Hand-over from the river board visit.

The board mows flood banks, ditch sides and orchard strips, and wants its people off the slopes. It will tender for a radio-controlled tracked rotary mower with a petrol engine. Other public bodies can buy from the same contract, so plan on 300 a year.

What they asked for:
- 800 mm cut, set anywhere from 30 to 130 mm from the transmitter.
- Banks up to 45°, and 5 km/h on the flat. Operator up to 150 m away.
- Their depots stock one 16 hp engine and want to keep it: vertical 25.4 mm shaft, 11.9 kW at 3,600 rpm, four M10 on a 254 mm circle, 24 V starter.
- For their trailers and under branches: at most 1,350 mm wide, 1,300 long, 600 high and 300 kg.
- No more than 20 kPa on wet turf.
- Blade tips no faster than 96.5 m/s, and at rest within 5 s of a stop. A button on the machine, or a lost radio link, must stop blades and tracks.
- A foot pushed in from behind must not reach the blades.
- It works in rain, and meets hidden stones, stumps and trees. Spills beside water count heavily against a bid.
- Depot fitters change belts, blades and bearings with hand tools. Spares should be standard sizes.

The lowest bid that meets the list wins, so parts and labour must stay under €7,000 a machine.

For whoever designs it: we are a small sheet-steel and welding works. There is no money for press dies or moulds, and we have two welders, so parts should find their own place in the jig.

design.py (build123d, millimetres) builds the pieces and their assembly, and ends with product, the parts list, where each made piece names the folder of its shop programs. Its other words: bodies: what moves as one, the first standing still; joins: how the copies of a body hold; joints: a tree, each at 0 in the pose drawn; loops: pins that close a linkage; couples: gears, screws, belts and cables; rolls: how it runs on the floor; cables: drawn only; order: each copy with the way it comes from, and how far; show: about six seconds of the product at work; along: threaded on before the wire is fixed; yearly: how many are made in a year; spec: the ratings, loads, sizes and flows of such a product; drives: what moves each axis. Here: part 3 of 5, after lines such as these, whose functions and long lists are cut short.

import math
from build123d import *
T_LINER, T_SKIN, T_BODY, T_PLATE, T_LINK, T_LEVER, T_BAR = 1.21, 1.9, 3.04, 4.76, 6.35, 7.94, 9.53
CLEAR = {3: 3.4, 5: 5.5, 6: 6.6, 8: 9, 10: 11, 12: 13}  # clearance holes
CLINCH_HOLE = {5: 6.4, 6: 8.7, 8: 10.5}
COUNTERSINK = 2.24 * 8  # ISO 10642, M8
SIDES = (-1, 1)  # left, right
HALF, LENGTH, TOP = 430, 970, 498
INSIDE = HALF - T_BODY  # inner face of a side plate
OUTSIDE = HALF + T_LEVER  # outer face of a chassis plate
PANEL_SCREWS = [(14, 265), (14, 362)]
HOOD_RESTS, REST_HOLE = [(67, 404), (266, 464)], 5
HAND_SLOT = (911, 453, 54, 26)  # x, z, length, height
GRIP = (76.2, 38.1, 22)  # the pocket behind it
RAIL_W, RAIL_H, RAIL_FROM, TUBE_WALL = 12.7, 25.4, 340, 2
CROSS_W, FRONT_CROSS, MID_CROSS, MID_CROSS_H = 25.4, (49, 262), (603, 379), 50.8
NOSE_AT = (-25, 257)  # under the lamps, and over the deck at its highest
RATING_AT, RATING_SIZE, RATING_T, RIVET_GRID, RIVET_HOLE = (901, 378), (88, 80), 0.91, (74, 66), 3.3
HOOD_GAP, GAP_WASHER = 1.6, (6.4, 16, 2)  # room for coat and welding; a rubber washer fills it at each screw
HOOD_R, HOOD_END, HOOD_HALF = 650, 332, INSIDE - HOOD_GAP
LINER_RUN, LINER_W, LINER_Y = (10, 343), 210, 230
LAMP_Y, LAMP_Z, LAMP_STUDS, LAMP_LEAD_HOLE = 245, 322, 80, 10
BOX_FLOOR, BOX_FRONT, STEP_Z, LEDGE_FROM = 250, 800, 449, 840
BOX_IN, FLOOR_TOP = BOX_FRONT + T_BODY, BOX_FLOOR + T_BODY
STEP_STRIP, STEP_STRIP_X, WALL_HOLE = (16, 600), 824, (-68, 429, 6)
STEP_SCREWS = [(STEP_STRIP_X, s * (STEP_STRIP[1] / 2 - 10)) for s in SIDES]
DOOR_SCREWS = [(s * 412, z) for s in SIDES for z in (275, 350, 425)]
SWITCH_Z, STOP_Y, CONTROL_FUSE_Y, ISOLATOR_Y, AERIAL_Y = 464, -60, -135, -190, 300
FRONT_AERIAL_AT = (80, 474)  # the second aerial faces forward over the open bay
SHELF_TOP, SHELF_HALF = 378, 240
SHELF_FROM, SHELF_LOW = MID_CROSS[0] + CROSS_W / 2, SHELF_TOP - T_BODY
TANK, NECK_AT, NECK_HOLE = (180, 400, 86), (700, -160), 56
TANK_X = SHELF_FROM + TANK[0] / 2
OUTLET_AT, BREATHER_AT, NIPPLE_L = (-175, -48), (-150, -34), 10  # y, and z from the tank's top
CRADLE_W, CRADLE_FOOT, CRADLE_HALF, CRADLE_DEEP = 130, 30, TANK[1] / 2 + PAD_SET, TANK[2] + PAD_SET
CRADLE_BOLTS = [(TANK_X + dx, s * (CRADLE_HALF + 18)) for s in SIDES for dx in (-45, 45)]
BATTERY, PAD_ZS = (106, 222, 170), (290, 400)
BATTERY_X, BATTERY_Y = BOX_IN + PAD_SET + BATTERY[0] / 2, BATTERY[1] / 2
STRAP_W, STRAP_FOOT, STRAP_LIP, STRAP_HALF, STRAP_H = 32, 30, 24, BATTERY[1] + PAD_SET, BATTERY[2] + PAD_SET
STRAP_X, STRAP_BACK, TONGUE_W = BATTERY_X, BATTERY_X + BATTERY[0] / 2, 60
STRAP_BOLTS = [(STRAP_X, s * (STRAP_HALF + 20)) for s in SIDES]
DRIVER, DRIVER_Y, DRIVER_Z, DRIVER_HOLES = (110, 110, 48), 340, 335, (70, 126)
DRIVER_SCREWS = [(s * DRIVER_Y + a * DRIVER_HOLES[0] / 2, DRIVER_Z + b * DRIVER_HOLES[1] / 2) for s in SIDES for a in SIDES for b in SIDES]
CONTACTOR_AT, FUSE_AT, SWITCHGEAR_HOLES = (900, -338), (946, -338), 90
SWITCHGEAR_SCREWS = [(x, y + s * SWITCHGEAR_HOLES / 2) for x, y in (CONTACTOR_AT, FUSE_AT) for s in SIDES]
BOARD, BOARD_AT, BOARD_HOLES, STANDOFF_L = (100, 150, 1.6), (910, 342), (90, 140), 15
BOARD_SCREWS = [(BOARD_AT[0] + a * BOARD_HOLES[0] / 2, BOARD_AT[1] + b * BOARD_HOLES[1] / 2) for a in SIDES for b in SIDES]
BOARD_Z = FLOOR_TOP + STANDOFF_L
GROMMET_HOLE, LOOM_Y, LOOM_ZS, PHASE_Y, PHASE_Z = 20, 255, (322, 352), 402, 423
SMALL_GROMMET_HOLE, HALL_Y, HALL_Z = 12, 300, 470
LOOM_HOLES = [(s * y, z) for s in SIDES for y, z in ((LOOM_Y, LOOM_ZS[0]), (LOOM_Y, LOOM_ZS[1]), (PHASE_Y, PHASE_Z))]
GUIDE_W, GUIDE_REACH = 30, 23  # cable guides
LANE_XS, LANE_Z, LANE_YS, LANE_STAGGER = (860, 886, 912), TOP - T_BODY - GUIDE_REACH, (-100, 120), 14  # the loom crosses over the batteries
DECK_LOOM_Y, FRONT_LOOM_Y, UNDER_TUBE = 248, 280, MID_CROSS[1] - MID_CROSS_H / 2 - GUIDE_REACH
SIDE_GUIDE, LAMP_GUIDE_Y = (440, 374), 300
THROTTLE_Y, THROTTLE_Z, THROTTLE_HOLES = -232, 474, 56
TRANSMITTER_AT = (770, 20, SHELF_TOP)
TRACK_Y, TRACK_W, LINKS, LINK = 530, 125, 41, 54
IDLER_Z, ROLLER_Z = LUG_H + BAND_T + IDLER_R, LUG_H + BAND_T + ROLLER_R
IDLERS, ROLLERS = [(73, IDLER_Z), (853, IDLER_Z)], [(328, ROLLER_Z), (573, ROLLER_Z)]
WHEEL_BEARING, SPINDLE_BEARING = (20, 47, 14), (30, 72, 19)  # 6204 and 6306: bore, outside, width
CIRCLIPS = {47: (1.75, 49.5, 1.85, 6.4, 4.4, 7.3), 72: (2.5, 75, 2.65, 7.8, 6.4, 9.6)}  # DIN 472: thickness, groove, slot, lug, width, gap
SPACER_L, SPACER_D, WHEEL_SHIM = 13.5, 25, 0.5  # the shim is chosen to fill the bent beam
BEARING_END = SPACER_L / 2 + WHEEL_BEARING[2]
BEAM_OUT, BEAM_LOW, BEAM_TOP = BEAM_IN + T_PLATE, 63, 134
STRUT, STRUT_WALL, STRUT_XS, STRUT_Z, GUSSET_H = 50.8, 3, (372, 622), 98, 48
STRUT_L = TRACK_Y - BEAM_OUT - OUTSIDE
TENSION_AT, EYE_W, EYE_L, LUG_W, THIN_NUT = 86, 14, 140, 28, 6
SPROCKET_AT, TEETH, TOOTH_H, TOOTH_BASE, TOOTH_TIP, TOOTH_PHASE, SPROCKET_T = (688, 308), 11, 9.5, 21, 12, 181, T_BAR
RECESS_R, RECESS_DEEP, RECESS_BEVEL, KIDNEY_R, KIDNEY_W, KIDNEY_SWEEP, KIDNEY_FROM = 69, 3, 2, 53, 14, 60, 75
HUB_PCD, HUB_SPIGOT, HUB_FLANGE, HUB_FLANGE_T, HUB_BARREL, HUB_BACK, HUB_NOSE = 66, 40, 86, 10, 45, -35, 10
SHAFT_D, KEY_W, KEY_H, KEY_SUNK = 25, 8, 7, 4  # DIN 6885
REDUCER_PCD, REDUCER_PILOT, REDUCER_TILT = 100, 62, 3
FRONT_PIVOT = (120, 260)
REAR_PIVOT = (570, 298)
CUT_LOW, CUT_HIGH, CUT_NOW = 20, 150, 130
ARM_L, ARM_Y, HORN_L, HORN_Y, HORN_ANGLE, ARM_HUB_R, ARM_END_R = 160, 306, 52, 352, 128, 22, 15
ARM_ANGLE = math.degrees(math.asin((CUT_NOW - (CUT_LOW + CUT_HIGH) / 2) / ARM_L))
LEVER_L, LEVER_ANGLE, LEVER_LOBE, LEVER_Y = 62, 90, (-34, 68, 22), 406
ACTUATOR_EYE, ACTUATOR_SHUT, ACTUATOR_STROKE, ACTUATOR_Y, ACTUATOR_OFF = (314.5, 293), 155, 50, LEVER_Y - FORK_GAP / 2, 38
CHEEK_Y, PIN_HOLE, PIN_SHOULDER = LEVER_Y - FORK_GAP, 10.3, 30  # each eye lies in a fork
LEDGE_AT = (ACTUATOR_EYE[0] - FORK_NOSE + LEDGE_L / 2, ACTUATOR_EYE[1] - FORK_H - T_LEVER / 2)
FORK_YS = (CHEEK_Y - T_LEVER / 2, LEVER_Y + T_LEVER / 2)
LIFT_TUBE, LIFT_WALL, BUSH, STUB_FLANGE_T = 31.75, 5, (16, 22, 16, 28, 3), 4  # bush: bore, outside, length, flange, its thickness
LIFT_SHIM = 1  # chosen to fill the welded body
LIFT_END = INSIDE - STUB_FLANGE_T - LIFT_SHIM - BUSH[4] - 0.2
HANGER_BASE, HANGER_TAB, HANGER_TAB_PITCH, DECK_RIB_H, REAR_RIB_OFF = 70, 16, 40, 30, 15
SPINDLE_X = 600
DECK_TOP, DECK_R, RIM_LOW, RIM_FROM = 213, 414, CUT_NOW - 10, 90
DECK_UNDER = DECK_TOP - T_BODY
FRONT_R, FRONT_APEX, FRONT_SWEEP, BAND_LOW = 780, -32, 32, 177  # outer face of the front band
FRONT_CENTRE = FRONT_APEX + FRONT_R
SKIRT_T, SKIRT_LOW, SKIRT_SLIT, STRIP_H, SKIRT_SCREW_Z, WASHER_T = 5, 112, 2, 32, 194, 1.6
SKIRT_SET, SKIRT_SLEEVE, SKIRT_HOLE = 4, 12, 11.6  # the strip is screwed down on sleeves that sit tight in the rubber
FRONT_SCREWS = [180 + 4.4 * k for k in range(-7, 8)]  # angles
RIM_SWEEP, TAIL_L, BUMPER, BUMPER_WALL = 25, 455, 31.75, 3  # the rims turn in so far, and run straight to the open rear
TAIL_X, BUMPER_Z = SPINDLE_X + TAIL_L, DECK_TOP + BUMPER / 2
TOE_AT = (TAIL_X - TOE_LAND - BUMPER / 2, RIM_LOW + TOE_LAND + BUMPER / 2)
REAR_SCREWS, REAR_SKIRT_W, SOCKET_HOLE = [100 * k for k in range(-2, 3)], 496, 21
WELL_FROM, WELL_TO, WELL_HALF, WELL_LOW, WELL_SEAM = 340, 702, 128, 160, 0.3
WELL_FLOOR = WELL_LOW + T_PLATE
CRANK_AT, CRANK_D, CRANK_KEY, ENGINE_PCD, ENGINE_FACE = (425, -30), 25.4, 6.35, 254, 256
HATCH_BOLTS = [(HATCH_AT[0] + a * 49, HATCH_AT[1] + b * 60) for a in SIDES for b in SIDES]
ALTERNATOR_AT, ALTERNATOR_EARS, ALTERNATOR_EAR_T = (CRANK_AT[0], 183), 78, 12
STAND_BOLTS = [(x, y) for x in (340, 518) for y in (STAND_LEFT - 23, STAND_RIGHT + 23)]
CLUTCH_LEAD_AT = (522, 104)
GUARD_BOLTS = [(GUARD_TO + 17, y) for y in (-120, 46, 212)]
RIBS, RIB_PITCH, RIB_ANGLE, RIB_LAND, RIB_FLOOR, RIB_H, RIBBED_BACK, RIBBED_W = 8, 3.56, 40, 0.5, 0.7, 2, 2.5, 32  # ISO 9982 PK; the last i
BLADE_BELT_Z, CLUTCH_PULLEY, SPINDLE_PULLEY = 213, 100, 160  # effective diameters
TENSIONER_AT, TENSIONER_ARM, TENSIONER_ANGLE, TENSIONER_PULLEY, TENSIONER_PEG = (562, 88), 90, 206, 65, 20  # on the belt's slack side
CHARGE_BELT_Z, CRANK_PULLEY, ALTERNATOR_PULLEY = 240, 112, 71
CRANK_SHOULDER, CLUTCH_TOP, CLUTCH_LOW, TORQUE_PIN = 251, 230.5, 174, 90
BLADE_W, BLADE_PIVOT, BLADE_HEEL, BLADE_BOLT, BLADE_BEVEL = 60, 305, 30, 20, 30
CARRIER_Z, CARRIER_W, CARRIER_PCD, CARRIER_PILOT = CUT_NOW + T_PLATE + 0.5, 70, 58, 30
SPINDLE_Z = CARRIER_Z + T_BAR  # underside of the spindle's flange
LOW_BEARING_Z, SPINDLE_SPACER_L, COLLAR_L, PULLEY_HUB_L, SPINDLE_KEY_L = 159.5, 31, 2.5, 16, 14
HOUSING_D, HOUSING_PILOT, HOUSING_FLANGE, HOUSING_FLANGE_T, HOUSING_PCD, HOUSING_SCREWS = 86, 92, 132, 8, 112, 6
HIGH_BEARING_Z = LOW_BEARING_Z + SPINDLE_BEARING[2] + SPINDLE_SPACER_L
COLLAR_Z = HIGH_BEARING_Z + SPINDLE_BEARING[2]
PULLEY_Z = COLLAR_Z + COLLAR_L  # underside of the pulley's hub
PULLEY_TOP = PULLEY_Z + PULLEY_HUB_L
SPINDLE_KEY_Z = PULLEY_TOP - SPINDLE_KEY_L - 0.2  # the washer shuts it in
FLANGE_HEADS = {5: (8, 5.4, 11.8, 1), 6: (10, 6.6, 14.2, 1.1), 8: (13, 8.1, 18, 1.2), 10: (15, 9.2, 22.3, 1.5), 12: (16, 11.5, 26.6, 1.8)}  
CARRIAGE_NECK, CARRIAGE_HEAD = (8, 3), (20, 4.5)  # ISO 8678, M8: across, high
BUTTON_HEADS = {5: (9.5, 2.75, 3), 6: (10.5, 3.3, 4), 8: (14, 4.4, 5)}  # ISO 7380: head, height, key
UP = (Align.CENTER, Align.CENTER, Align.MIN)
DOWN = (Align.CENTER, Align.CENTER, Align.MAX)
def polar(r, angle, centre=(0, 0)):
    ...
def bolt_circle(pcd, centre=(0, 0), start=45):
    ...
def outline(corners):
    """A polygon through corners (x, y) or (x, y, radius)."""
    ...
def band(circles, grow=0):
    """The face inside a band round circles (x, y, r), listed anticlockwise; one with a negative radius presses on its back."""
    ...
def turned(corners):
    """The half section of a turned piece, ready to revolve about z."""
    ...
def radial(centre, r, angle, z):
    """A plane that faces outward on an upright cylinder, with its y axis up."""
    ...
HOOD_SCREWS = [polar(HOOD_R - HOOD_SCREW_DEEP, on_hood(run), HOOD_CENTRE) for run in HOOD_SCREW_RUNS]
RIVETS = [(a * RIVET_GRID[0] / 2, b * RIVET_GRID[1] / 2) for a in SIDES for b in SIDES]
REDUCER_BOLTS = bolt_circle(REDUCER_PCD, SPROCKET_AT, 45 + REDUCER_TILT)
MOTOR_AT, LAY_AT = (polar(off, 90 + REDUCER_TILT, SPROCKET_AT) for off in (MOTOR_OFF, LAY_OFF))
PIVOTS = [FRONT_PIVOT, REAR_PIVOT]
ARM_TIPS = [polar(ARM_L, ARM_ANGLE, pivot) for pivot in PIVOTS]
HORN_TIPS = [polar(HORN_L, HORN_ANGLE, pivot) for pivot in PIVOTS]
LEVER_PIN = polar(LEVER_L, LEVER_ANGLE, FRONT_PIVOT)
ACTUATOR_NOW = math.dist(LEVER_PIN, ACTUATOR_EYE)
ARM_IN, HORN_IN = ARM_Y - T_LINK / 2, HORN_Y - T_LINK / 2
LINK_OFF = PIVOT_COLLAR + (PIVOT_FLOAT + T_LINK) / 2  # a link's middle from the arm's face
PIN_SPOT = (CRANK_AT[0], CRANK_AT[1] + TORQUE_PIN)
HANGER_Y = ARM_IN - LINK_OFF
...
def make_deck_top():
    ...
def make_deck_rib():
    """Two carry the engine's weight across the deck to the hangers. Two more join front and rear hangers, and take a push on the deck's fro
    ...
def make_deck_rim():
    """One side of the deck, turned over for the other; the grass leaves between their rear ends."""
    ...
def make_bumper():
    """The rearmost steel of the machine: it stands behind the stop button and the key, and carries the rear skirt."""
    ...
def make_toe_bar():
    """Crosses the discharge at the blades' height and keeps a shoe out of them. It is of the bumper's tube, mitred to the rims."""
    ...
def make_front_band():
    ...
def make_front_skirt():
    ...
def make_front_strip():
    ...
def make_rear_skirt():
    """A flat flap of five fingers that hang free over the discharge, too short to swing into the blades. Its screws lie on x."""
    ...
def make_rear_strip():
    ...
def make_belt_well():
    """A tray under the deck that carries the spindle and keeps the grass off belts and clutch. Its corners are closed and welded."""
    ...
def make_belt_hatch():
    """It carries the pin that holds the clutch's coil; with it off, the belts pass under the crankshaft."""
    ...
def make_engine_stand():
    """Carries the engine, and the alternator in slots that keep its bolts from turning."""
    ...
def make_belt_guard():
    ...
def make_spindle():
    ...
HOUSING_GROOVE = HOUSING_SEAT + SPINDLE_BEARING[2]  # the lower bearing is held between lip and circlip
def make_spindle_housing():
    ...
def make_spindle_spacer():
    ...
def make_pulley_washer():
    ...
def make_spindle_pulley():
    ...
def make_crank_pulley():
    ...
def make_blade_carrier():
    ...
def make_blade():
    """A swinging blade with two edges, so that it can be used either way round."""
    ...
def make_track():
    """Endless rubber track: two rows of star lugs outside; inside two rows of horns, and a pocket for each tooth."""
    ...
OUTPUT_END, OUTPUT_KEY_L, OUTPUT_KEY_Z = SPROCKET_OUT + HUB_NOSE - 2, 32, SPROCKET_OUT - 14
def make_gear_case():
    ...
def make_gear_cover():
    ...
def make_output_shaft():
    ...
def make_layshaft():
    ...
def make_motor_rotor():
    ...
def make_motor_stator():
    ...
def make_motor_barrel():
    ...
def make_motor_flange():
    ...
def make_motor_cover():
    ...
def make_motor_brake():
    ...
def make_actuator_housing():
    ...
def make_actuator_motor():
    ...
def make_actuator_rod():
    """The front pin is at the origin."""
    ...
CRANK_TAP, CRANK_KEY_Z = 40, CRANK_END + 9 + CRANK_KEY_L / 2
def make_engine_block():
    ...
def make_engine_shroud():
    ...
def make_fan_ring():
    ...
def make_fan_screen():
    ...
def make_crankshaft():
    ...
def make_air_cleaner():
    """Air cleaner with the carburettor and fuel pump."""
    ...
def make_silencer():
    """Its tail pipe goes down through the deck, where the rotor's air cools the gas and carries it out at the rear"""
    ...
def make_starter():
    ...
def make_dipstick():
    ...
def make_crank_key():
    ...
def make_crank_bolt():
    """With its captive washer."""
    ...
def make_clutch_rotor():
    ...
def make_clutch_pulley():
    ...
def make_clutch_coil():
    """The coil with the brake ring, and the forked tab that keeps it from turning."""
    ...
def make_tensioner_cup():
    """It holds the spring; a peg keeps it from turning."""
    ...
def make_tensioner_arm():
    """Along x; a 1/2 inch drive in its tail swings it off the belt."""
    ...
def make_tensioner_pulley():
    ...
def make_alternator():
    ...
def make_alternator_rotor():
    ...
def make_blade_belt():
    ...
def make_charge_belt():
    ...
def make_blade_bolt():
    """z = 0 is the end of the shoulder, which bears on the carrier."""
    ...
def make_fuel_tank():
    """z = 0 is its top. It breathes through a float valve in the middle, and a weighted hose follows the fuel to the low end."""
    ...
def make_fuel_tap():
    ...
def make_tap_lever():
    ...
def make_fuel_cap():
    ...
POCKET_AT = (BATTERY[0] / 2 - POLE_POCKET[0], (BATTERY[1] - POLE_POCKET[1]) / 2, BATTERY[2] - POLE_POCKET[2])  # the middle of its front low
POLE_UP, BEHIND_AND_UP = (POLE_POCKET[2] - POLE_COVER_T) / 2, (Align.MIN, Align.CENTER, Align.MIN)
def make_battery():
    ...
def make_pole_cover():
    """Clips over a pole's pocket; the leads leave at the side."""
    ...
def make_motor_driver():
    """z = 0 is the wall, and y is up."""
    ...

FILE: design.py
def switchgear(size, studs):
    """A block with a row of studs on top, on a foot with two M5 inserts."""
    with BuildPart() as unit:
        Box(*size, align=UP)
        fillet(unit.edges().filter_by(Axis.Z), 4)
        with BuildSketch():
            SlotCenterToCenter(SWITCHGEAR_HOLES, 20, rotation=90)
        extrude(amount=SWITCHGEAR_FOOT)
        with GridLocations(0, SWITCHGEAR_HOLES, 1, 2):
            Cylinder(5 / 2, SWITCHGEAR_FOOT, align=UP, mode=Mode.SUBTRACT)
        with Locations((0, 0, size[2])), GridLocations(0, STUD_PITCH, 1, studs):
            Cylinder(8, 10, align=UP)
    return unit.part


CONTACTOR, FUSE, STUD_PITCH, SWITCHGEAR_FOOT = (44, 66, 62), (30, 112, 26), 44, 8


def make_contactor():
    return switchgear(CONTACTOR, 2)


def make_fuse_holder():
    """Two fuses, fed from the middle stud."""
    return switchgear(FUSE, 3)


# Panel switches have z = 0 on the wall's outer face.
STOP_DEEP, ISOLATOR_STUDS, CONTROL_FUSE_DEEP = 42, 26, 40


def make_stop_body():
    with BuildPart() as body:
        Cylinder(29.5 / 2, 11, align=UP)
        fillet(body.edges().group_by(Axis.Z)[-1], 1.2)
        Cylinder(22 / 2, 13, align=DOWN)
        Cylinder(20 / 2, STOP_DEEP, align=DOWN)  # both contacts, with their terminals at the end
        with Locations((0, 0, 11)):
            Hole(9.15, 6)
    return body.part


def make_stop_head():
    with BuildPart() as head:
        with Locations((0, 0, 20)):
            Cylinder(20, 19, align=UP)
        fillet(head.edges().group_by(Axis.Z)[-1], 9.5)
        with Locations((0, 0, 10.2)):
            Cylinder(9, 12, align=UP)
    return head.part


def make_switch_nut():
    with BuildPart() as nut:
        with BuildSketch():
            Circle(29 / 2)
            with PolarLocations(29 / 2, 12):
                Circle(1.4, mode=Mode.SUBTRACT)
            Circle(22 / 2, mode=Mode.SUBTRACT)
        extrude(amount=6)
    return nut.part


def make_isolator():
    with BuildPart() as switch:
        with Locations((0, 0, -T_BODY)):
            Box(56, 42, 36, align=DOWN)
        fillet(switch.edges().filter_by(Axis.Z), 8)
        with Locations((0, 0, -T_BODY)):
            Cylinder(22 / 2, 16, align=UP)
        with Locations((0, 0, -T_BODY - 36)), GridLocations(0, ISOLATOR_STUDS, 1, 2):
            Cylinder(7, 10, align=DOWN)
        with Locations((0, 0, 16 - T_BODY)):
            Hole(5.05, 14)
    return switch.part


def make_isolator_key():
    with BuildPart() as key:
        with Locations((0, 0, 2 - T_BODY)):
            Cylinder(5, 16, align=UP)
        with BuildSketch(Plane.XY.offset(17 - T_BODY)):
            SlotOverall(44, 11)
        extrude(amount=14)
        fillet(key.edges().group_by(Axis.Z)[-1], 2)
    return key.part


def make_fuse_socket():
    return lathe_piece([(0, -CONTROL_FUSE_DEEP), (6, -CONTROL_FUSE_DEEP), (6, -T_BODY - 3), (9, -T_BODY - 3), (9, -T_BODY), (6, -T_BODY), (6, 9, 0.5), (0, 9)])


def make_fuse_cap():
    return lathe_piece([(6, 0), (9, 0), (9, 14, 1.5), (0, 14), (0, 10), (6, 10)])


def make_receiver():
    with BuildPart() as receiver:
        with Locations((0, 0, -T_BODY)):
            Box(48, 28, 18, align=DOWN)
            Cylinder(4, 12, align=UP)
    return receiver.part


def make_aerial_socket():
    return lathe_piece([(0, -T_BODY - 6), (6, -T_BODY - 6), (6, -T_BODY), (4, -T_BODY), (4, 12 - T_BODY), (0, 12 - T_BODY)])


def make_aerial():
    return lathe_piece([(4, 0), (15, 0), (15, 14, 4), (0, 14), (0, 10), (4, 10)])


# A lamp's pieces have z = 0 on the front panel.
def make_lamp_base():
    with BuildPart() as base:
        with BuildSketch():
            RectangleRounded(128, 62, 20)
        extrude(amount=13, taper=4)
        with GridLocations(LAMP_STUDS, 0, 2, 1):
            Cylinder(5 / 2, 10, align=DOWN)  # M5 studs
        Cylinder(LAMP_LEAD_HOLE / 2 - 0.5, 8, align=DOWN)  # the lead's gland
    return base.part


def make_lamp_rim():
    with BuildPart() as rim:
        with BuildSketch(Plane.XY.offset(13)):
            RectangleRounded(118, 52, 16)
        extrude(amount=12, taper=6)
        fillet(rim.edges().group_by(Axis.Z)[-1], 3)
        with BuildSketch(Plane.XY.offset(13)):
            RectangleRounded(88, 30, 5)
        extrude(amount=12, mode=Mode.SUBTRACT)
    return rim.part


def make_lamp_lens():
    with BuildPart() as lens:
        with BuildSketch(Plane.XY.offset(13)):
            RectangleRounded(88, 30, 5)
        extrude(amount=12)
        with Locations((0, 0, 25)), GridLocations(0, 10, 1, 2):
            Box(80, 2, 3, mode=Mode.SUBTRACT)
        with Locations((0, 0, 25)), GridLocations(8, 0, 10, 1):  # flutes between the diodes
            Box(0.8, 26, 1.2, mode=Mode.SUBTRACT)
    return lens.part


# The throttle's pieces have z = 0 on the wall, and y up; the lever swings about z.
def make_throttle_case():
    with BuildPart() as case:
        with BuildSketch():
            SlotCenterToCenter(THROTTLE_HOLES, 16)
            with GridLocations(THROTTLE_HOLES, 0, 2, 1):
                Circle(CLEAR[5] / 2, mode=Mode.SUBTRACT)
        extrude(amount=3)
        with BuildSketch(Plane.XY.offset(3)):
            add(band([(-14, -10, 7), (14, -10, 7), (0, 8, 21)]))
        extrude(amount=30)
        fillet(case.edges().group_by(Axis.Z)[-1], 5)
        with BuildSketch(Plane.XY.offset(15)):  # the lever's slot, round its friction pivot
            add(outline([(-5, -8), (5, -8), (30, 35), (-30, 35)]))
            Circle(3, mode=Mode.SUBTRACT)
        extrude(amount=4, mode=Mode.SUBTRACT)
    return case.part


def make_throttle_lever():
    with BuildPart() as lever:
        with Locations((0, 48, 17)):
            Box(20, 22, 16)
        fillet(lever.edges(), 5)
        with BuildSketch(Plane.XY.offset(15)):
            add(band([(0, 0, 6), (0, 42, 4)]))
            Circle(3.05, mode=Mode.SUBTRACT)
        extrude(amount=4)
    return lever.part


# The transmitter's pieces stand on y = 0 with their face toward +z.
STICKS, SCREEN_AT, SCREEN, FACE_Z = [(-39, 92), (39, 92)], (0, 33), (66, 36), 20

def make_transmitter_case():
    half = [(58, 0, 8), (66, 14, 10), (68, 108, 20), (56, 134, 14), (24, 146, 10)]
    section = outline(half + [(-x, y, r) for x, y, r in half[::-1]])
    with BuildPart() as case:
        extrude(section, amount=FACE_Z, both=True)
        chamfer(case.edges().filter_by(Plane.XY), 5)
        with BuildSketch(Plane.XY.offset(-4.5)):  # seam between the shells
            add(section)
            offset(amount=-0.8, mode=Mode.SUBTRACT)
        extrude(amount=1, mode=Mode.SUBTRACT)
        Box(72, 6, 2 * FACE_Z, mode=Mode.SUBTRACT)  # between the feet
        with BuildSketch(Plane.XY.offset(-12)):  # handle and the guards of the shoulder switches
            for x, y, width, lean in ((0, 146, 52, 0), (-49, 135, 34, 35), (49, 135, 34, -35)):
                with Locations(Location((x, y), lean)):
                    RectangleRounded(width, 24, 8)
                    RectangleRounded(width - 8, 16, 5, mode=Mode.SUBTRACT)
        extrude(amount=7)
        with BuildSketch(Plane.XY.offset(FACE_Z)):
            with Locations(STICKS):
                Circle(22)
            with Locations(SCREEN_AT):
                RectangleRounded(*SCREEN, 2)
        extrude(amount=-4, mode=Mode.SUBTRACT)
        with BuildSketch(Plane.XY.offset(FACE_Z)):  # seams round the screen's panel
            add(outline([(-38, 6), (38, 6), (38, 56), (60, 66), (60, 67.5), (37, 57.5), (-37, 57.5), (-60, 67.5), (-60, 66), (-38, 56)]))
            add(outline([(-36.5, 6), (36.5, 6), (36.5, 56), (-36.5, 56)]), mode=Mode.SUBTRACT)
        extrude(amount=-1, mode=Mode.SUBTRACT)
        with BuildSketch(Plane.XY.offset(FACE_Z)):  # trim rockers and keys
            with Locations((0, 96)):
                RectangleRounded(22, 30, 6)
            with Locations((-49, 32)):
                SlotOverall(28, 10, rotation=90)
            with Locations((49, 24), (49, 40)):
                Circle(4.5)
            with Locations((-45, 122), (45, 122)):
                Circle(3)
        extrude(amount=1.5)
        with Locations(Plane.YZ.offset(68)):
            with Locations((50, 3)):
                Hole(3, 6)  # charging socket
            with Locations((26, 6)):
                Box(3, 9, 10, mode=Mode.SUBTRACT)  # data socket
    return case.part


def make_transmitter_stick():
    return lathe_piece([(0, -4), (22, -4), (22, 1.5), (18, 1.5), (16, -1), (9, -1), (6, 4), (2, 5), (2, 14), (4, 14), (4, 24, 1), (0, 24)])


def make_transmitter_screen():
    with BuildPart() as screen:
        with BuildSketch():
            RectangleRounded(*SCREEN, 2)
        extrude(amount=3)
    return screen.part


def make_transmitter_button():
    with BuildPart() as button:
        with BuildSketch():
            RectangleRounded(17, 14, 5)
        extrude(amount=3)
    return button.part


# ---------------------------------------------------------------- bought: standard parts

def flanged_hexagon(d, height):
    flats, _, flange, edge = FLANGE_HEADS[d]
    with BuildPart() as head:
        with BuildSketch():
            RegularPolygon(flats / 2, 6, major_radius=False)
        extrude(amount=height)
        revolve(turned([(0, 0), (flange / 2, 0), (flange / 2, edge), (flats / 2 - 0.2, edge + 0.22 * (flange - flats)), (0, edge + 0.22 * (flange - flats))]), Axis.Z)
    return head.part


def shank(d, length):
    return turned([(0, 0), (d / 2, 0), (d / 2, -length, 0.6), (0, -length)])


def make_flange_bolt(d, length):
    with BuildPart() as bolt:
        add(flanged_hexagon(d, FLANGE_HEADS[d][1]))
        revolve(shank(d, length), Axis.Z)
    return bolt.part


def make_flange_nut(d):
    with BuildPart() as nut:
        add(flanged_hexagon(d, d))
        Hole(d / 2)
    return nut.part


def make_button_screw(d, length):
    head, height, key = BUTTON_HEADS[d]
    with BuildPart() as screw:
        with BuildSketch(Plane.XZ):
            with BuildLine():
                Polyline((head / 2, 0.15 * height), (head / 2, 0), (0, 0), (0, height), (0.2 * head, height))
                RadiusArc((0.2 * head, height), (head / 2, 0.15 * height), 0.5 * head)
            make_face()
        revolve(axis=Axis.Z)
        revolve(shank(d, length), Axis.Z)
        with BuildSketch(Plane.XY.offset(height)):
            RegularPolygon(key / 2, 6, major_radius=False)
        extrude(amount=-0.6 * height, mode=Mode.SUBTRACT)
    return screw.part


def make_countersunk_screw(length):
    """ISO 10642, M8; z = 0 is the top of its head."""
    with BuildPart() as screw:
        revolve(turned([(0, 0), (COUNTERSINK / 2, 0), (8 / 2, (8 - COUNTERSINK) / 2), (8 / 2, -length, 0.8), (0, -length)]), Axis.Z)
        with BuildSketch():
            RegularPolygon(5 / 2, 6, major_radius=False)
        extrude(amount=-3, mode=Mode.SUBTRACT)
    return screw.part


def make_carriage_bolt(length):
    head, height = CARRIAGE_HEAD
    with BuildPart() as bolt:
        with BuildSketch(Plane.XZ):
            with BuildLine():
                Polyline((head / 2, 0.8), (head / 2, 0), (0, 0), (0, height), (1, height))
                TangentArc((1, height), (head / 2, 0.8), tangent=(1, 0))
            make_face()
        revolve(axis=Axis.Z)
        revolve(shank(8, length), Axis.Z)
        Box(CARRIAGE_NECK[0], *CARRIAGE_NECK, align=DOWN)
    return bolt.part


def make_board_screw():
    return lathe_piece([(0, -8), (1.5, -8, 0.35), (1.5, 0), (2.8, 0), (2.8, 2.4, 1.2), (0, 2.4)])


def make_shoulder_screw():
    """ISO 7379, 10 x 30 with M8; z = 0 is the end of the shoulder."""
    with BuildPart() as screw:
        revolve(turned([(0, -13), (4, -13, 0.7), (4, 0), (5, 0, 0.3), (5, PIN_SHOULDER), (8, PIN_SHOULDER), (8, PIN_SHOULDER + 7, 0.6), (0, PIN_SHOULDER + 7)]), Axis.Z)
        with BuildSketch(Plane.XY.offset(PIN_SHOULDER + 7)):
            RegularPolygon(5 / 2, 6, major_radius=False)
        extrude(amount=-4.2, mode=Mode.SUBTRACT)
    return screw.part


def make_eye_bolt():
    """DIN 444 LB, M12, threaded up to the eye: the eye stands on z = 0 and the shank runs along x."""
    with BuildPart() as bolt:
        Cylinder(12.5, EYE_W, align=UP)
        with Locations((0, 0, EYE_W / 2)):
            Cylinder(12 / 2, EYE_L, rotation=(0, 90, 0), align=UP)
        Hole(12.2 / 2)
    return bolt.part


def make_thin_nut():
    with BuildPart() as nut:
        with BuildSketch():
            RegularPolygon(18 / 2, 6, major_radius=False)
            Circle(12 / 2, mode=Mode.SUBTRACT)
        extrude(amount=THIN_NUT)
    return nut.part


def make_lock_nut():
    """ISO 7040, M12: full height, with a nylon insert."""
    with BuildPart() as nut:
        with BuildSketch():
            RegularPolygon(18 / 2, 6, major_radius=False)
        extrude(amount=10.8)
        Cylinder(8, 14.4, align=UP)
        Hole(12 / 2)
    return nut.part


def make_clinch_nut(d):
    outside, height = {5: (8.7, 2), 6: (11, 4), 8: (12.7, 5.5)}[d]
    return lathe_piece([(d / 2, -0.9), (CLINCH_HOLE[d] / 2, -0.9), (CLINCH_HOLE[d] / 2, 0), (outside / 2, 0), (outside / 2, height), (d / 2, height)])


def sleeve(bore, outside, length):
    return lathe_piece([(bore / 2, 0), (outside / 2, 0), (outside / 2, length), (bore / 2, length)])


def make_standoff():
    with BuildPart() as standoff:
        with BuildSketch():
            RegularPolygon(5.5 / 2, 6, major_radius=False)
            Circle(3 / 2, mode=Mode.SUBTRACT)
        extrude(amount=STANDOFF_L)
    return standoff.part


def make_washer():
    return sleeve(8.4, 16, WASHER_T)


def make_skirt_sleeve():
    return sleeve(8.4, SKIRT_SLEEVE, SKIRT_SET)


def make_gap_washer():
    return sleeve(*GAP_WASHER)


def make_spindle_collar():
    return sleeve(SPINDLE_BEARING[0] + 0.1, 42, COLLAR_L)


def make_wheel_shim():
    return sleeve(WHEEL_BEARING[0] + 0.1, 28, WHEEL_SHIM)


def make_lift_shim():
    return sleeve(BUSH[0] + 0.1, 22, LIFT_SHIM)


def inner_ring_r(bearing):
    return bearing[0] / 2 + 0.16 * (bearing[1] - bearing[0])


def make_inner_ring(bearing):
    return lathe_piece([(bearing[0] / 2, 0, 0.6), (inner_ring_r(bearing), 0), (inner_ring_r(bearing), bearing[2]), (bearing[0] / 2, bearing[2], 0.6)])


def make_outer_ring(bearing):
    return lathe_piece([(inner_ring_r(bearing) + 0.3, 0), (bearing[1] / 2, 0, 0.6), (bearing[1] / 2, bearing[2], 0.6), (inner_ring_r(bearing) + 0.3, bearing[2])])


def make_circlip(bore):
    t, groove, _, lug, width, gap = CIRCLIPS[bore]
    with BuildPart() as ring:
        with BuildSketch():
            Circle(groove / 2)
            with Locations((0, -0.2 * width)):
                Circle(groove / 2 - 0.8 * width, mode=Mode.SUBTRACT)
            with Locations((0, -groove / 2)):
                Rectangle(gap + 12, 2 * lug)
            Circle(groove / 2, mode=Mode.INTERSECT)
            Rectangle(gap, groove, align=(Align.CENTER, Align.MAX), mode=Mode.SUBTRACT)
            with Locations([(s * (gap / 2 + 2.5), lug - groove / 2 - 2.3) for s in SIDES]):
                Circle(1.25, mode=Mode.SUBTRACT)
        extrude(amount=t)
    return ring.part


def make_key(length):
    """DIN 6885 A, 8 x 7: it lies along x, with its floor on z = 0."""
    with BuildPart() as key:
        with BuildSketch():
            SlotOverall(length, KEY_W)
        extrude(amount=KEY_H)
        chamfer(key.edges().filter_by(Plane.XY), 0.3)
    return key.part


def make_square_key(length):
    """DIN 6885 B, 8 x 7: it runs along x from the origin, with its floor on z = 0."""
    with BuildPart() as key:
        Box(length, KEY_W, KEY_H, align=BEHIND_AND_UP)
        chamfer(key.edges().filter_by(Axis.X), 0.3)
    return key.part


def make_flanged_bush():
    bore, outside, length, flange, t = BUSH
    return lathe_piece([(bore / 2, t - length, 0.4), (outside / 2, t - length, 0.4), (outside / 2, 0), (flange / 2, 0), (flange / 2, t, 0.4), (bore / 2, t, 0.4)])


def make_grommet(hole, bore, panel):
    """Its inner lip is a low cone, so that it can be pushed in from one side."""
    return lathe_piece([(bore / 2, -panel - 3), (hole / 2 - 0.5, -panel - 3), (hole / 2 + 0.8, -panel - 0.5), (hole / 2 + 0.8, -panel), (hole / 2, -panel), (hole / 2, 0),
                        (hole / 2 + 2.5, 0), (hole / 2 + 2.5, 2, 0.8), (bore / 2, 2)])


def make_rivet():
    grip = RATING_T + T_BODY
    return lathe_piece([(1, 1.3), (1, -grip - 3.2), (1.7, -grip - 3.2), (2.3, -grip - 1.3), (2.3, -grip), (1.6, -grip), (1.6, 0), (3.35, 0), (3.35, 0.45), (2.1, 1.1)])


# ---------------------------------------------------------------- places

def facing(point, way, x_dir=None):
    """A place whose z axis points the given way."""
    return Plane(point, x_dir=x_dir or ((0, 1, 0) if way[0] else (1, 0, 0)), z_dir=way).location


def outward(spots, y, turn=0, way=1):
    """Places at (x, z) and at y from the middle, left side first. z points outward (way -1: inward), and x is turned up from the rear."""
    ax, az = polar(1, turn)
    return [facing((x, s * y, z), (0, s * way, 0), (ax, 0, az)) for s in SIDES for x, z in spots]


def alike(spots, y, turn):
    """Places on both sides that all face left, so that a plate which isn't symmetric lies the same way round on both."""
    ax, az = polar(1, turn)
    return [facing((x, s * y, z), (0, -1, 0), (ax, 0, az)) for s in SIDES for x, z in spots]


def paired(spots, y):
    """Places on both sides with the body's own axes."""
    return [Pos(x, s * y, z) for s in SIDES for x, z in spots]


def upward(spots, z, way=1):
    return [facing((x, y, z), (0, 0, way)) for x, y in spots]


def rearward(spots, x, way=1):
    return [facing((x, y, z), (way, 0, 0), (0, way, 0)) for y, z in spots]


def round_deck(out):
    """The skirt screws' places, front first, so far outside the deck's band and its bumper."""
    return ([radial((FRONT_CENTRE, 0), FRONT_R + out, angle, SKIRT_SCREW_Z).location for angle in FRONT_SCREWS]
            + rearward([(y, BUMPER_Z) for y in REAR_SCREWS], TAIL_X + out))


def key_seat(d):
    return facing((d / 2 - KEY_SUNK, 0, 0), (1, 0, 0), (0, 0, 1))


FLIP = Rot(180, 0, 0)
WHEELS = IDLERS + ROLLERS
WHEEL_PLACES = outward(WHEELS, TRACK_Y)
BEAM_FACE = TRACK_Y + BEAM_OUT
EYE_PLACES = [outward([spot], BEAM_FACE + T_PLATE, turn)[k] for k in (0, 1) for spot, turn in zip(IDLERS, (0, 180))]
LUG_SPOTS = [(IDLERS[0][0] + TENSION_AT, IDLER_Z), (IDLERS[1][0] - TENSION_AT, IDLER_Z)]
CASE_PLACES = outward([SPROCKET_AT], INSIDE, 90 + REDUCER_TILT)
MOTOR_PLACES = outward([MOTOR_AT], INSIDE, 90 + REDUCER_TILT)
OUTPUT_PLACES = outward([SPROCKET_AT], INSIDE, TOOTH_PHASE)
SPROCKET_PLACES = outward([SPROCKET_AT], TRACK_Y, TOOTH_PHASE)
ROD_WAY = Vector(LEVER_PIN[0] - ACTUATOR_EYE[0], 0, LEVER_PIN[1] - ACTUATOR_EYE[1]).normalized()
ACTUATOR_PLACES = [facing((ACTUATOR_EYE[0], s * ACTUATOR_Y, ACTUATOR_EYE[1]), tuple(ROD_WAY), (ROD_WAY.Z, 0, -ROD_WAY.X)) for s in SIDES]
TIE_MIDDLE = tuple((a + b) / 2 for a, b in zip(*HORN_TIPS))
TIE_SLOPE = math.degrees(math.atan2(REAR_PIVOT[1] - FRONT_PIVOT[1], REAR_PIVOT[0] - FRONT_PIVOT[0]))
ENGINE, CLUTCH, ALTERNATOR = Pos(*CRANK_AT, ENGINE_FACE), Pos(*CRANK_AT, CLUTCH_LOW), Pos(*ALTERNATOR_AT, ENGINE_FACE)
ALTERNATOR_BOLTS = [(ALTERNATOR_AT[0] + s * ALTERNATOR_EARS, ALTERNATOR_AT[1]) for s in SIDES]
TENSIONER = Pos(*TENSIONER_AT, WELL_FLOOR)
REAR_SKIRT = rearward([(0, BUMPER_Z)], TAIL_X)[0]
BLADE_SPOTS = [(SPINDLE_X + s * BLADE_PIVOT, 0) for s in SIDES]
LAMP_PLACES = rearward([(s * LAMP_Y, LAMP_Z) for s in SIDES], 0, -1)
STOP, CONTROL_FUSE, ISOLATOR, AERIAL = rearward([(y, SWITCH_Z) for y in (STOP_Y, CONTROL_FUSE_Y, ISOLATOR_Y, AERIAL_Y)], LENGTH)
FRONT_AERIAL = rearward([FRONT_AERIAL_AT], LEDGE_FROM, -1)[0]
BATTERY_PLACES = paired([(BATTERY_X, FLOOR_TOP)], BATTERY_Y)
TAP = facing((SHELF_FROM, OUTLET_AT[0], SHELF_LOW + OUTLET_AT[1]), (-1, 0, 0), (0, 0, -1))
THROTTLE = rearward([(THROTTLE_Y, THROTTLE_Z)], LEDGE_FROM, -1)[0]
THROTTLE_SCREWS = [(THROTTLE_Y + s * THROTTLE_HOLES / 2, THROTTLE_Z) for s in SIDES]
TRANSMITTER = facing(TRANSMITTER_AT, (-1, 0, 0), (0, -1, 0))
RATING = outward([RATING_AT], HALF)[0]
LAMP_GUIDE_Z = FRONT_CROSS[1] + CROSS_W / 2 + GUIDE_REACH
GUIDE_PLACES = [  # under the ledge, under the middle cross tube, on the side plates, on the front cross tube
    *[facing((x, y + LANE_STAGGER * (n % 2), LANE_Z), (0, -1, 0), (0, 0, 1)) for y in LANE_YS for n, x in enumerate(LANE_XS)],
    *[facing((MID_CROSS[0], s * y, UNDER_TUBE), (-1, 0, 0), (0, 0, 1)) for s in SIDES for y in (DECK_LOOM_Y, FRONT_LOOM_Y)],
    *[facing((SIDE_GUIDE[0], s * (INSIDE - GUIDE_REACH), SIDE_GUIDE[1]), (-1, 0, 0), (0, s, 0)) for s in SIDES],
    *[facing((FRONT_CROSS[0], s * LAMP_GUIDE_Y, LAMP_GUIDE_Z), (0, -1, 0), (0, 0, -1)) for s in SIDES]]
TANK_Z = SHELF_LOW - TANK[2] / 2
PAD_PLACES = [  # on the bay wall for batteries and tank, in the battery strap, in the tank's cradle
    *rearward([(s * BATTERY_Y, z) for s in SIDES for z in PAD_ZS], BOX_IN), *rearward([(s * TANK[1] / 4, TANK_Z) for s in SIDES], BOX_FRONT, -1),
    *[facing((STRAP_X, s * BATTERY_Y, FLOOR_TOP + STRAP_H), (0, 0, -1), (0, 1, 0)) for s in SIDES],
    *outward([(STRAP_X, FLOOR_TOP + BATTERY[2] / 2)], STRAP_HALF, 90, -1),
    *upward([(TANK_X, s * TANK[1] / 3) for s in SIDES], SHELF_LOW - CRADLE_DEEP), *outward([(TANK_X, TANK_Z)], CRADLE_HALF, way=-1)]

# What each set of fasteners is for: the piece, and the places of its copies. Flange bolts and nuts are serrated; socket screws go in with thread locker.
FASTENERS = {
    "inner axle bolts": ("Bolt M12x25", outward(WHEELS, TRACK_Y - BEAM_OUT, way=-1)),
    "roller bolts": ("Bolt M12x25", outward(ROLLERS, BEAM_FACE)),
    "idler bolts": ("Bolt M12x40", outward(IDLERS, BEAM_FACE + T_PLATE + EYE_W)),
    "reducer bolts": ("Bolt M10x25", outward(REDUCER_BOLTS, OUTSIDE)),
    "hub bolts": ("Bolt M10x25", [p * Pos(0, 0, HUB_NOSE + T_LINK) for p in SPROCKET_PLACES]),
    "sprocket bolts": ("Bolt M8x20", [p * Pos(*spot, SPROCKET_T / 2 - RECESS_DEEP) for p in SPROCKET_PLACES for spot in bolt_circle(HUB_PCD, start=0)]),
    "stub bolts": ("Bolt M10x25", outward(PIVOTS, OUTSIDE)),
    "hanger bolts": ("Bolt M10x35", outward(ARM_TIPS, ARM_IN - PIVOT_L, way=-1)),
    "hanger nuts": ("Nut M10", outward(ARM_TIPS, ARM_IN + T_LINK)),
    "tie bolts": ("Bolt M10x35", outward(HORN_TIPS, HORN_IN - PIVOT_L, way=-1)),
    "tie nuts": ("Nut M10", outward(HORN_TIPS, HORN_IN + T_LINK)),
    "housing screws": ("Countersunk screw M8x20", upward(HOUSING_SPOTS, WELL_LOW - HOUSING_FLANGE_T, -1)),
    "housing clinch nuts": ("Clinch nut M8", upward(HOUSING_SPOTS, WELL_FLOOR)),
    "carrier bolts": ("Bolt M10x20", upward(bolt_circle(CARRIER_PCD, SPINDLE_AT), CARRIER_Z, -1)),
    "pulley screw": ("Countersunk screw M8x20", upward([SPINDLE_AT], PULLEY_TOP + T_LINK)),
    "tensioner bolt": ("Bolt M10x20", upward([TENSIONER_AT], WELL_LOW, -1)),
    "torque pin": ("Screw M8x30", upward([PIN_SPOT], WELL_LOW - T_BODY, -1)),
    "torque pin nut": ("Nut M8", upward([PIN_SPOT], WELL_LOW)),
    "hatch screws": ("Screw M6x12", upward(HATCH_BOLTS, WELL_LOW - T_BODY, -1)),
    "hatch clinch nuts": ("Clinch nut M6", upward(HATCH_BOLTS, WELL_FLOOR)),
    "engine bolts": ("Bolt M10x25", upward(bolt_circle(ENGINE_PCD, CRANK_AT), ENGINE_FACE - T_PLATE, -1)),
    "alternator bolts": ("Carriage bolt M8x30", upward(ALTERNATOR_BOLTS, ENGINE_FACE - T_PLATE, -1)),
    "alternator nuts": ("Nut M8", upward(ALTERNATOR_BOLTS, ENGINE_FACE + ALTERNATOR_EAR_T)),
    "stand bolts": ("Bolt M10x20", upward(STAND_BOLTS, DECK_TOP + T_PLATE)),
    "stand nuts": ("Nut M10", upward(STAND_BOLTS, DECK_UNDER, -1)),
    "guard bolts": ("Bolt M6x12", upward(GUARD_BOLTS, DECK_TOP + T_SKIN)),
    "guard clinch nuts": ("Clinch nut M6", upward(GUARD_BOLTS, DECK_UNDER, -1)),
    "skirt screws": ("Screw M8x20", round_deck(SKIRT_SET + T_BODY + WASHER_T)),
    "skirt nuts": ("Nut M8", [p * FLIP for p in round_deck(-T_BODY - 0.1)]),
    "cradle bolts": ("Bolt M6x12", upward(CRADLE_BOLTS, SHELF_LOW - T_SKIN, -1)),
    "cradle clinch nuts": ("Clinch nut M6", upward(CRADLE_BOLTS, SHELF_TOP)),
    "strap bolts": ("Bolt M6x12", upward(STRAP_BOLTS, BOX_FLOOR, -1)),
    "strap clinch nuts": ("Clinch nut M6", upward(STRAP_BOLTS, FLOOR_TOP + T_SKIN)),
    "hood screws": ("Screw M6x12", outward(HOOD_SCREWS, HALF)),
    "hood clinch nuts": ("Clinch nut M6", outward(HOOD_SCREWS, HOOD_HALF - T_BODY, way=-1)),
    "panel screws": ("Screw M6x12", outward(PANEL_SCREWS, HALF)),
    "panel clinch nuts": ("Clinch nut M6", outward(PANEL_SCREWS, HOOD_HALF - T_SKIN, way=-1)),
    "door screws": ("Screw M6x12", rearward(DOOR_SCREWS, LENGTH + T_SKIN)),
    "door clinch nuts": ("Clinch nut M6", rearward(DOOR_SCREWS, LENGTH - T_BODY, -1)),
    "driver screws": ("Screw M5x10", rearward(DRIVER_SCREWS, BOX_IN + 3)),
    "driver clinch nuts": ("Clinch nut M5", rearward(DRIVER_SCREWS, BOX_FRONT, -1)),
    "switchgear screws": ("Screw M5x10", upward(SWITCHGEAR_SCREWS, BOX_FLOOR, -1)),
    "throttle screws": ("Screw M5x10", rearward(THROTTLE_SCREWS, LEDGE_FROM - 3, -1)),
    "throttle clinch nuts": ("Clinch nut M5", rearward(THROTTLE_SCREWS, LEDGE_FROM + T_BODY)),
    "step screws": ("Screw M5x10", upward(STEP_SCREWS, STEP_Z + T_BODY)),
    "step clinch nuts": ("Clinch nut M5", upward(STEP_SCREWS, STEP_Z - T_BODY, -1)),
    "lamp nuts": ("Nut M5", rearward([(s * LAMP_Y + a * LAMP_STUDS / 2, LAMP_Z) for s in SIDES for a in SIDES], T_SKIN)),
}


def fitted(piece, shape):
    """All copies of one fastener."""
    return [place * shape for name, places in FASTENERS.values() if name == piece for place in places]


def each(places, shape):
    return [place * shape for place in places]


if __name__ == "__main__":
    assembly = Compound(children=[
        *each(paired([(0, 0)], HALF - T_BODY / 2), make_side_plate()),  # Side plate
        *each(paired([(0, 0)], HALF + T_LEVER / 2), make_chassis_plate()),  # Chassis plate
        *each(rearward([(s * (INSIDE - RAIL_W / 2), TOP - RAIL_H / 2) for s in SIDES], (RAIL_FROM + LEDGE_FROM) / 2), make_top_rail()),  # Top rail
        outward([FRONT_CROSS], 0)[0] * make_front_cross_tube(),  # Front cross tube-1
        outward([MID_CROSS], 0)[0] * make_middle_cross_tube(),  # Middle cross tube-1
        outward([NOSE_AT], 0)[0] * make_nose_bar(),  # Nose bar-1
        Location() * make_bay_wall(),  # Bay wall-1
        Location() * make_rear_wall(),  # Rear wall-1
        Pos(0, 0, SHELF_LOW) * make_shelf(),  # Shelf-1
        *each([facing((SHELF_FROM + T_BODY / 2, s * INSIDE, 0), (-s, 0, 0), (0, -s, 0)) for s in SIDES], make_knee()),  # Knee
        *each(outward([HAND_SLOT[:2]], INSIDE - GRIP[2] / 2), make_grip_tube()),  # Grip tube
        *each(outward([HAND_SLOT[:2]], INSIDE - GRIP[2] - T_SKIN / 2), make_grip_cap()),  # Grip cap
        *each(GUIDE_PLACES, make_cable_guide()),  # Cable guide
        *each([facing((LEDGE_AT[0], s * INSIDE, LEDGE_AT[1]), (0, 0, s)) for s in SIDES], make_actuator_ledge()),  # Actuator ledge
        *each(paired([ACTUATOR_EYE], FORK_YS[1]), make_actuator_lug()),  # Actuator lug
        *each(paired([ACTUATOR_EYE], FORK_YS[0]), make_actuator_cheek()),  # Actuator cheek
        *each(outward(HOOD_RESTS, INSIDE, way=-1), make_hood_rest()),  # Hood rest
        *each(paired([(0, 0)], TRACK_Y), make_track_beam()),  # Track beam
        *each([facing((x, s * (OUTSIDE + STRUT_L / 2), STRUT_Z), (0, -1, 0)) for s in SIDES for x in STRUT_XS], make_beam_strut()),  # Beam strut
        *each([facing((x, s * OUTSIDE, STRUT_Z + STRUT / 2), (s, 0, 0), (0, s, 0)) for s in SIDES for x in STRUT_XS], make_beam_gusset()),  # Beam gusset
        *each([facing((x, s * BEAM_FACE, z), (s, 0, 0), (0, s, 0)) for s in SIDES for x, z in LUG_SPOTS], make_tension_lug()),  # Tension lug
        Location() * make_hood(),  # Hood-1
        *each(paired([(0, 0)], LINER_Y), make_vent_liner()),  # Vent liner
        *each(paired([(0, 0)], HOOD_HALF - T_BODY / 2), make_hood_rib()),  # Hood rib
        Location() * make_front_panel(),  # Front panel-1
        *each(outward(HOOD_SCREWS, HOOD_HALF) + outward(PANEL_SCREWS, HOOD_HALF), make_gap_washer()),  # Gap washer
        Pos(STEP_STRIP_X, 0, STEP_Z) * make_step_strip(),  # Step strip-1
        Pos(LENGTH, 0, 0) * make_rear_door(),  # Rear door-1
        RATING * make_rating_plate(),  # Rating plate-1
        *each([RATING * Pos(*spot, RATING_T) for spot in RIVETS], make_rivet()),  # Rivet

        *each(outward(IDLERS, TRACK_Y), make_idler()),  # Idler
        *each(outward(ROLLERS, TRACK_Y), make_roller()),  # Roller
        *each(WHEEL_PLACES, make_wheel_axle()),  # Wheel axle
        *each([p * Pos(0, 0, z) for p in WHEEL_PLACES for z in (-SPACER_L / 2, BEARING_END + WHEEL_SHIM)], make_wheel_spacer()),  # Wheel spacer
        *each([p * Pos(0, 0, BEARING_END) for p in WHEEL_PLACES], make_wheel_shim()),  # Wheel shim
        *each([p * Pos(0, 0, z) for p in WHEEL_PLACES for z in (SPACER_L / 2, -BEARING_END)], make_inner_ring(WHEEL_BEARING)),  # Wheel bearing inner
        *each([p * Pos(0, 0, z) for p in WHEEL_PLACES for z in (SPACER_L / 2, -BEARING_END)], make_outer_ring(WHEEL_BEARING)),  # Wheel bearing outer
        *each([p * Pos(0, 0, -BEARING_END) * FLIP for p in WHEEL_PLACES], make_circlip(WHEEL_BEARING[1])),  # Wheel circlip
        *each(outward(IDLERS, BEAM_FACE), make_tension_washer()),  # Tension washer
        *each(EYE_PLACES, make_eye_bolt()),  # Eye bolt
        *each([p * facing((TENSION_AT + s * T_LINK / 2, 0, EYE_W / 2), (s, 0, 0)) for p in EYE_PLACES for s in SIDES], make_thin_nut()),  # Tension nut
        *each(paired([(0, 0)], TRACK_Y), make_track()),  # Track

        *each(CASE_PLACES, make_gear_case()),  # Gear case
        *each(CASE_PLACES, make_gear_cover()),  # Gear cover
        *each(OUTPUT_PLACES, make_output_shaft()),  # Output shaft
        *each(outward([LAY_AT], INSIDE), make_layshaft()),  # Layshaft
        *each(MOTOR_PLACES, make_motor_rotor()),  # Motor rotor
        *each(MOTOR_PLACES, make_motor_stator()),  # Motor stator
        *each(MOTOR_PLACES, make_motor_barrel()),  # Motor barrel
        *each(MOTOR_PLACES, make_motor_flange()),  # Motor flange
        *each(MOTOR_PLACES, make_motor_brake()),  # Motor brake
        *each(MOTOR_PLACES, make_motor_cover()),  # Motor cover
        *each([p * Pos(0, 0, OUTPUT_KEY_Z) * key_seat(SHAFT_D) for p in OUTPUT_PLACES], make_key(OUTPUT_KEY_L)),  # Sprocket key
        *each(SPROCKET_PLACES, make_sprocket_hub()),  # Sprocket hub
        *each(SPROCKET_PLACES, make_sprocket()),  # Sprocket
        *each([p * Pos(0, 0, HUB_NOSE) for p in SPROCKET_PLACES], make_end_washer()),  # End washer

        *each(alike(PIVOTS, 0, ARM_ANGLE)[:2], make_lift_shaft()),  # Lift shaft
        *each(alike(PIVOTS, ARM_Y, ARM_ANGLE), make_lift_arm()),  # Lift arm
        *each(alike(PIVOTS, HORN_Y, HORN_ANGLE), make_tie_horn()),  # Tie horn
        *each(paired([FRONT_PIVOT], LEVER_Y + T_LEVER / 2), make_lift_lever()),  # Lift lever
        *each(alike([FRONT_PIVOT], CHEEK_Y - T_LEVER / 2, LEVER_ANGLE), make_lever_cheek()),  # Lever cheek
        *each(outward(PIVOTS, LIFT_END), make_flanged_bush()),  # Lift bush
        *each(outward(PIVOTS, INSIDE, way=-1), make_pivot_stub()),  # Pivot stub
        *each(outward(PIVOTS, INSIDE - STUB_FLANGE_T, way=-1), make_lift_shim()),  # Lift shim
        *each(outward(ARM_TIPS, ARM_IN, way=-1) + outward(HORN_TIPS, HORN_IN, way=-1), make_pivot_bush()),  # Pivot bush
        *each(outward([TIE_MIDDLE], HORN_IN - LINK_OFF, TIE_SLOPE), make_tie_rod()),  # Tie rod
        *each(ACTUATOR_PLACES, make_actuator_housing()),  # Actuator housing
        *each(ACTUATOR_PLACES, make_actuator_motor()),  # Actuator motor
        *each([p * Pos(0, 0, ACTUATOR_NOW) for p in ACTUATOR_PLACES], make_actuator_rod()),  # Actuator rod
        *each(outward([LEVER_PIN], CHEEK_Y) + outward([ACTUATOR_EYE], LEVER_Y, way=-1), make_shoulder_screw()),  # Actuator pin

        Pos(0, 0, DECK_UNDER) * make_deck_top(),  # Deck top-1
        *each([facing((*SPINDLE_AT, (DECK_TOP + RIM_LOW) / 2), (0, 0, s)) for s in SIDES], make_deck_rim()),  # Deck rim
        outward([(TAIL_X - BUMPER / 2, BUMPER_Z)], 0)[0] * make_bumper(),  # Bumper-1
        outward([TOE_AT], 0)[0] * make_toe_bar(),  # Toe bar-1
        Pos(FRONT_CENTRE, 0, 0) * make_front_band(),  # Front band-1
        Location() * make_belt_well(),  # Belt well-1
        Pos(0, 0, WELL_LOW - T_BODY) * make_belt_hatch(),  # Belt hatch-1
        *each([facing((x, 0, DECK_RIB_Z), (1, 0, 0)) for x in (ARM_TIPS[0][0], ARM_TIPS[1][0] + REAR_RIB_OFF)] + alike([SIDE_RIB_AT], SIDE_RIB_Y, 0), make_deck_rib()),  # Deck rib
        *each(paired(ARM_TIPS[:1], HANGER_Y), make_front_hanger()),  # Front hanger
        *each(paired(ARM_TIPS[1:], HANGER_Y), make_rear_hanger()),  # Rear hanger
        Pos(FRONT_CENTRE, 0, 0) * make_front_skirt(),  # Front skirt-1
        Pos(FRONT_CENTRE, 0, 0) * make_front_strip(),  # Front strip-1
        REAR_SKIRT * make_rear_skirt(),  # Rear skirt-1
        REAR_SKIRT * Pos(0, 0, SKIRT_SET) * make_rear_strip(),  # Rear strip-1
        *each(round_deck(0), make_skirt_sleeve()),  # Skirt sleeve
        *each(round_deck(SKIRT_SET + T_BODY), make_washer()),  # Skirt washer
        Location() * make_engine_stand(),  # Engine stand-1
        Location() * make_belt_guard(),  # Belt guard-1
        Pos(*SPINDLE_AT, WELL_LOW) * make_spindle_housing(),  # Spindle housing-1
        *each(upward([SPINDLE_AT], HIGH_BEARING_Z) + upward([SPINDLE_AT], LOW_BEARING_Z), make_inner_ring(SPINDLE_BEARING)),  # Spindle bearing inner
        *each(upward([SPINDLE_AT], HIGH_BEARING_Z) + upward([SPINDLE_AT], LOW_BEARING_Z), make_outer_ring(SPINDLE_BEARING)),  # Spindle bearing outer
        Pos(*SPINDLE_AT, WELL_LOW + HOUSING_GROOVE) * make_circlip(SPINDLE_BEARING[1]),  # Spindle circlip-1
        Pos(*SPINDLE_AT, SPINDLE_Z) * make_spindle(),  # Spindle-1
        Pos(*SPINDLE_AT, HIGH_BEARING_Z - SPINDLE_SPACER_L) * make_spindle_spacer(),  # Spindle spacer-1
        Pos(*SPINDLE_AT, COLLAR_Z) * make_spindle_collar(),  # Spindle collar-1
        Pos(*SPINDLE_AT, SPINDLE_KEY_Z) * key_seat(SPINDLE_BEARING[0]) * make_square_key(SPINDLE_KEY_L),  # Spindle key-1
        Pos(*SPINDLE_AT, PULLEY_Z) * make_spindle_pulley(),  # Spindle pulley-1
        Pos(*SPINDLE_AT, PULLEY_TOP) * make_pulley_washer(),  # Pulley washer-1
        Pos(*SPINDLE_AT, CARRIER_Z) * make_blade_carrier(),  # Blade carrier-1
        *each([Location((*spot, CUT_NOW), turn) for spot, turn in zip(BLADE_SPOTS, (180, 0))], make_blade()),  # Blade
        *each(upward(BLADE_SPOTS, CARRIER_Z, -1), make_blade_bolt()),  # Blade bolt
        *each(upward(BLADE_SPOTS, SPINDLE_Z), make_lock_nut()),  # Blade nut

        ENGINE * make_engine_block(),  # Engine block-1
        ENGINE * make_engine_shroud(),  # Engine shroud-1
        ENGINE * make_fan_ring(),  # Fan ring-1
        ENGINE * make_fan_screen(),  # Fan screen-1
        ENGINE * make_air_cleaner(),  # Air cleaner-1
        ENGINE * make_silencer(),  # Silencer-1
        ENGINE * make_starter(),  # Starter-1
        ENGINE * make_dipstick(),  # Dipstick-1
        ENGINE * make_crankshaft(),  # Crankshaft-1
        ENGINE * Pos(CRANK_D / 2 - 3.6, 0, CRANK_KEY_Z) * make_crank_key(),  # Crank key-1
        Pos(*CRANK_AT, CLUTCH_TOP) * make_crank_pulley(),  # Crank pulley-1
        CLUTCH * make_clutch_rotor(),  # Clutch rotor-1
        CLUTCH * make_clutch_pulley(),  # Clutch pulley-1
        CLUTCH * Rot(0, 0, -90) * make_clutch_coil(),  # Clutch coil-1
        CLUTCH * FLIP * make_crank_bolt(),  # Crank bolt-1
        ALTERNATOR * make_alternator(),  # Alternator-1
        ALTERNATOR * make_alternator_rotor(),  # Alternator rotor-1
        TENSIONER * make_tensioner_cup(),  # Tensioner cup-1
        TENSIONER * Rot(0, 0, TENSIONER_ANGLE) * make_tensioner_arm(),  # Tensioner arm-1
        Pos(*BELT_IDLER_AT, BLADE_BELT_Z - RIBBED_W / 2) * make_tensioner_pulley(),  # Tensioner pulley-1
        Pos(0, 0, BLADE_BELT_Z) * make_blade_belt(),  # Blade belt-1
        Pos(0, 0, CHARGE_BELT_Z) * make_charge_belt(),  # Charge belt-1
        Pos(*CLUTCH_LEAD_AT, ENGINE_FACE) * make_grommet(SMALL_GROMMET_HOLE, 8, T_PLATE),  # Stand grommet-1
        Pos(TANK_X, 0, SHELF_LOW) * make_fuel_tank(),  # Fuel tank-1
        Pos(*NECK_AT, SHELF_LOW + 6) * make_fuel_cap(),  # Fuel cap-1
        TAP * make_fuel_tap(),  # Fuel tap-1
        TAP * make_tap_lever(),  # Tap lever-1
        Pos(TANK_X, 0, SHELF_LOW) * make_tank_cradle(),  # Tank cradle-1

        *each(BATTERY_PLACES, make_battery()),  # Battery
        *each([p * Pos(POCKET_AT[0], s * POCKET_AT[1], POCKET_AT[2]) for p in BATTERY_PLACES for s in SIDES], make_pole_cover()),  # Pole cover
        Pos(STRAP_X, 0, FLOOR_TOP) * make_battery_strap(),  # Battery strap-1
        *each(PAD_PLACES, make_rubber_pad()),  # Rubber pad
        *each(rearward([(s * DRIVER_Y, DRIVER_Z) for s in SIDES], BOX_IN), make_motor_driver()),  # Motor driver
        Pos(*CONTACTOR_AT, FLOOR_TOP) * make_contactor(),  # Contactor-1
        Pos(*FUSE_AT, FLOOR_TOP) * make_fuse_holder(),  # Main fuse-1
        Pos(*BOARD_AT, BOARD_Z) * make_control_board(),  # Control board-1
        *each(upward(BOARD_SCREWS, FLOOR_TOP), make_standoff()),  # Standoff
        *each(upward(BOARD_SCREWS, BOARD_Z + BOARD[2]) + upward(BOARD_SCREWS, BOX_FLOOR, -1), make_board_screw()),  # Board screw
        STOP * make_stop_body(),  # Stop body-1
        STOP * make_stop_head(),  # Stop head-1
        STOP * Pos(0, 0, -T_BODY) * FLIP * make_switch_nut(),  # Stop nut-1
        ISOLATOR * make_isolator(),  # Isolator-1
        ISOLATOR * make_switch_nut(),  # Isolator nut-1
        ISOLATOR * make_isolator_key(),  # Isolator key-1
        CONTROL_FUSE * make_fuse_socket(),  # Fuse socket-1
        CONTROL_FUSE * make_fuse_cap(),  # Fuse cap-1
        AERIAL * make_receiver(),  # Receiver-1
        FRONT_AERIAL * make_aerial_socket(),  # Aerial socket-1
        *each([AERIAL, FRONT_AERIAL], make_aerial()),  # Aerial
        *each(rearward(LOOM_HOLES, BOX_FRONT, -1) + GUIDE_PLACES, make_grommet(GROMMET_HOLE, 15, T_BODY)),  # Grommet
        *each(rearward([(s * HALL_Y, HALL_Z) for s in SIDES], LEDGE_FROM, -1), make_grommet(SMALL_GROMMET_HOLE, 8, T_BODY)),  # Small grommet
        *each(LAMP_PLACES, make_lamp_base()),  # Lamp base
        *each(LAMP_PLACES, make_lamp_rim()),  # Lamp rim
        *each(LAMP_PLACES, make_lamp_lens()),  # Lamp lens
        THROTTLE * make_throttle_case(),  # Throttle case-1
        THROTTLE * make_throttle_lever(),  # Throttle lever-1
        TRANSMITTER * make_transmitter_case(),  # Transmitter case-1
        *each([TRANSMITTER * Pos(*spot, FACE_Z) for spot in STICKS], make_transmitter_stick()),  # Transmitter stick
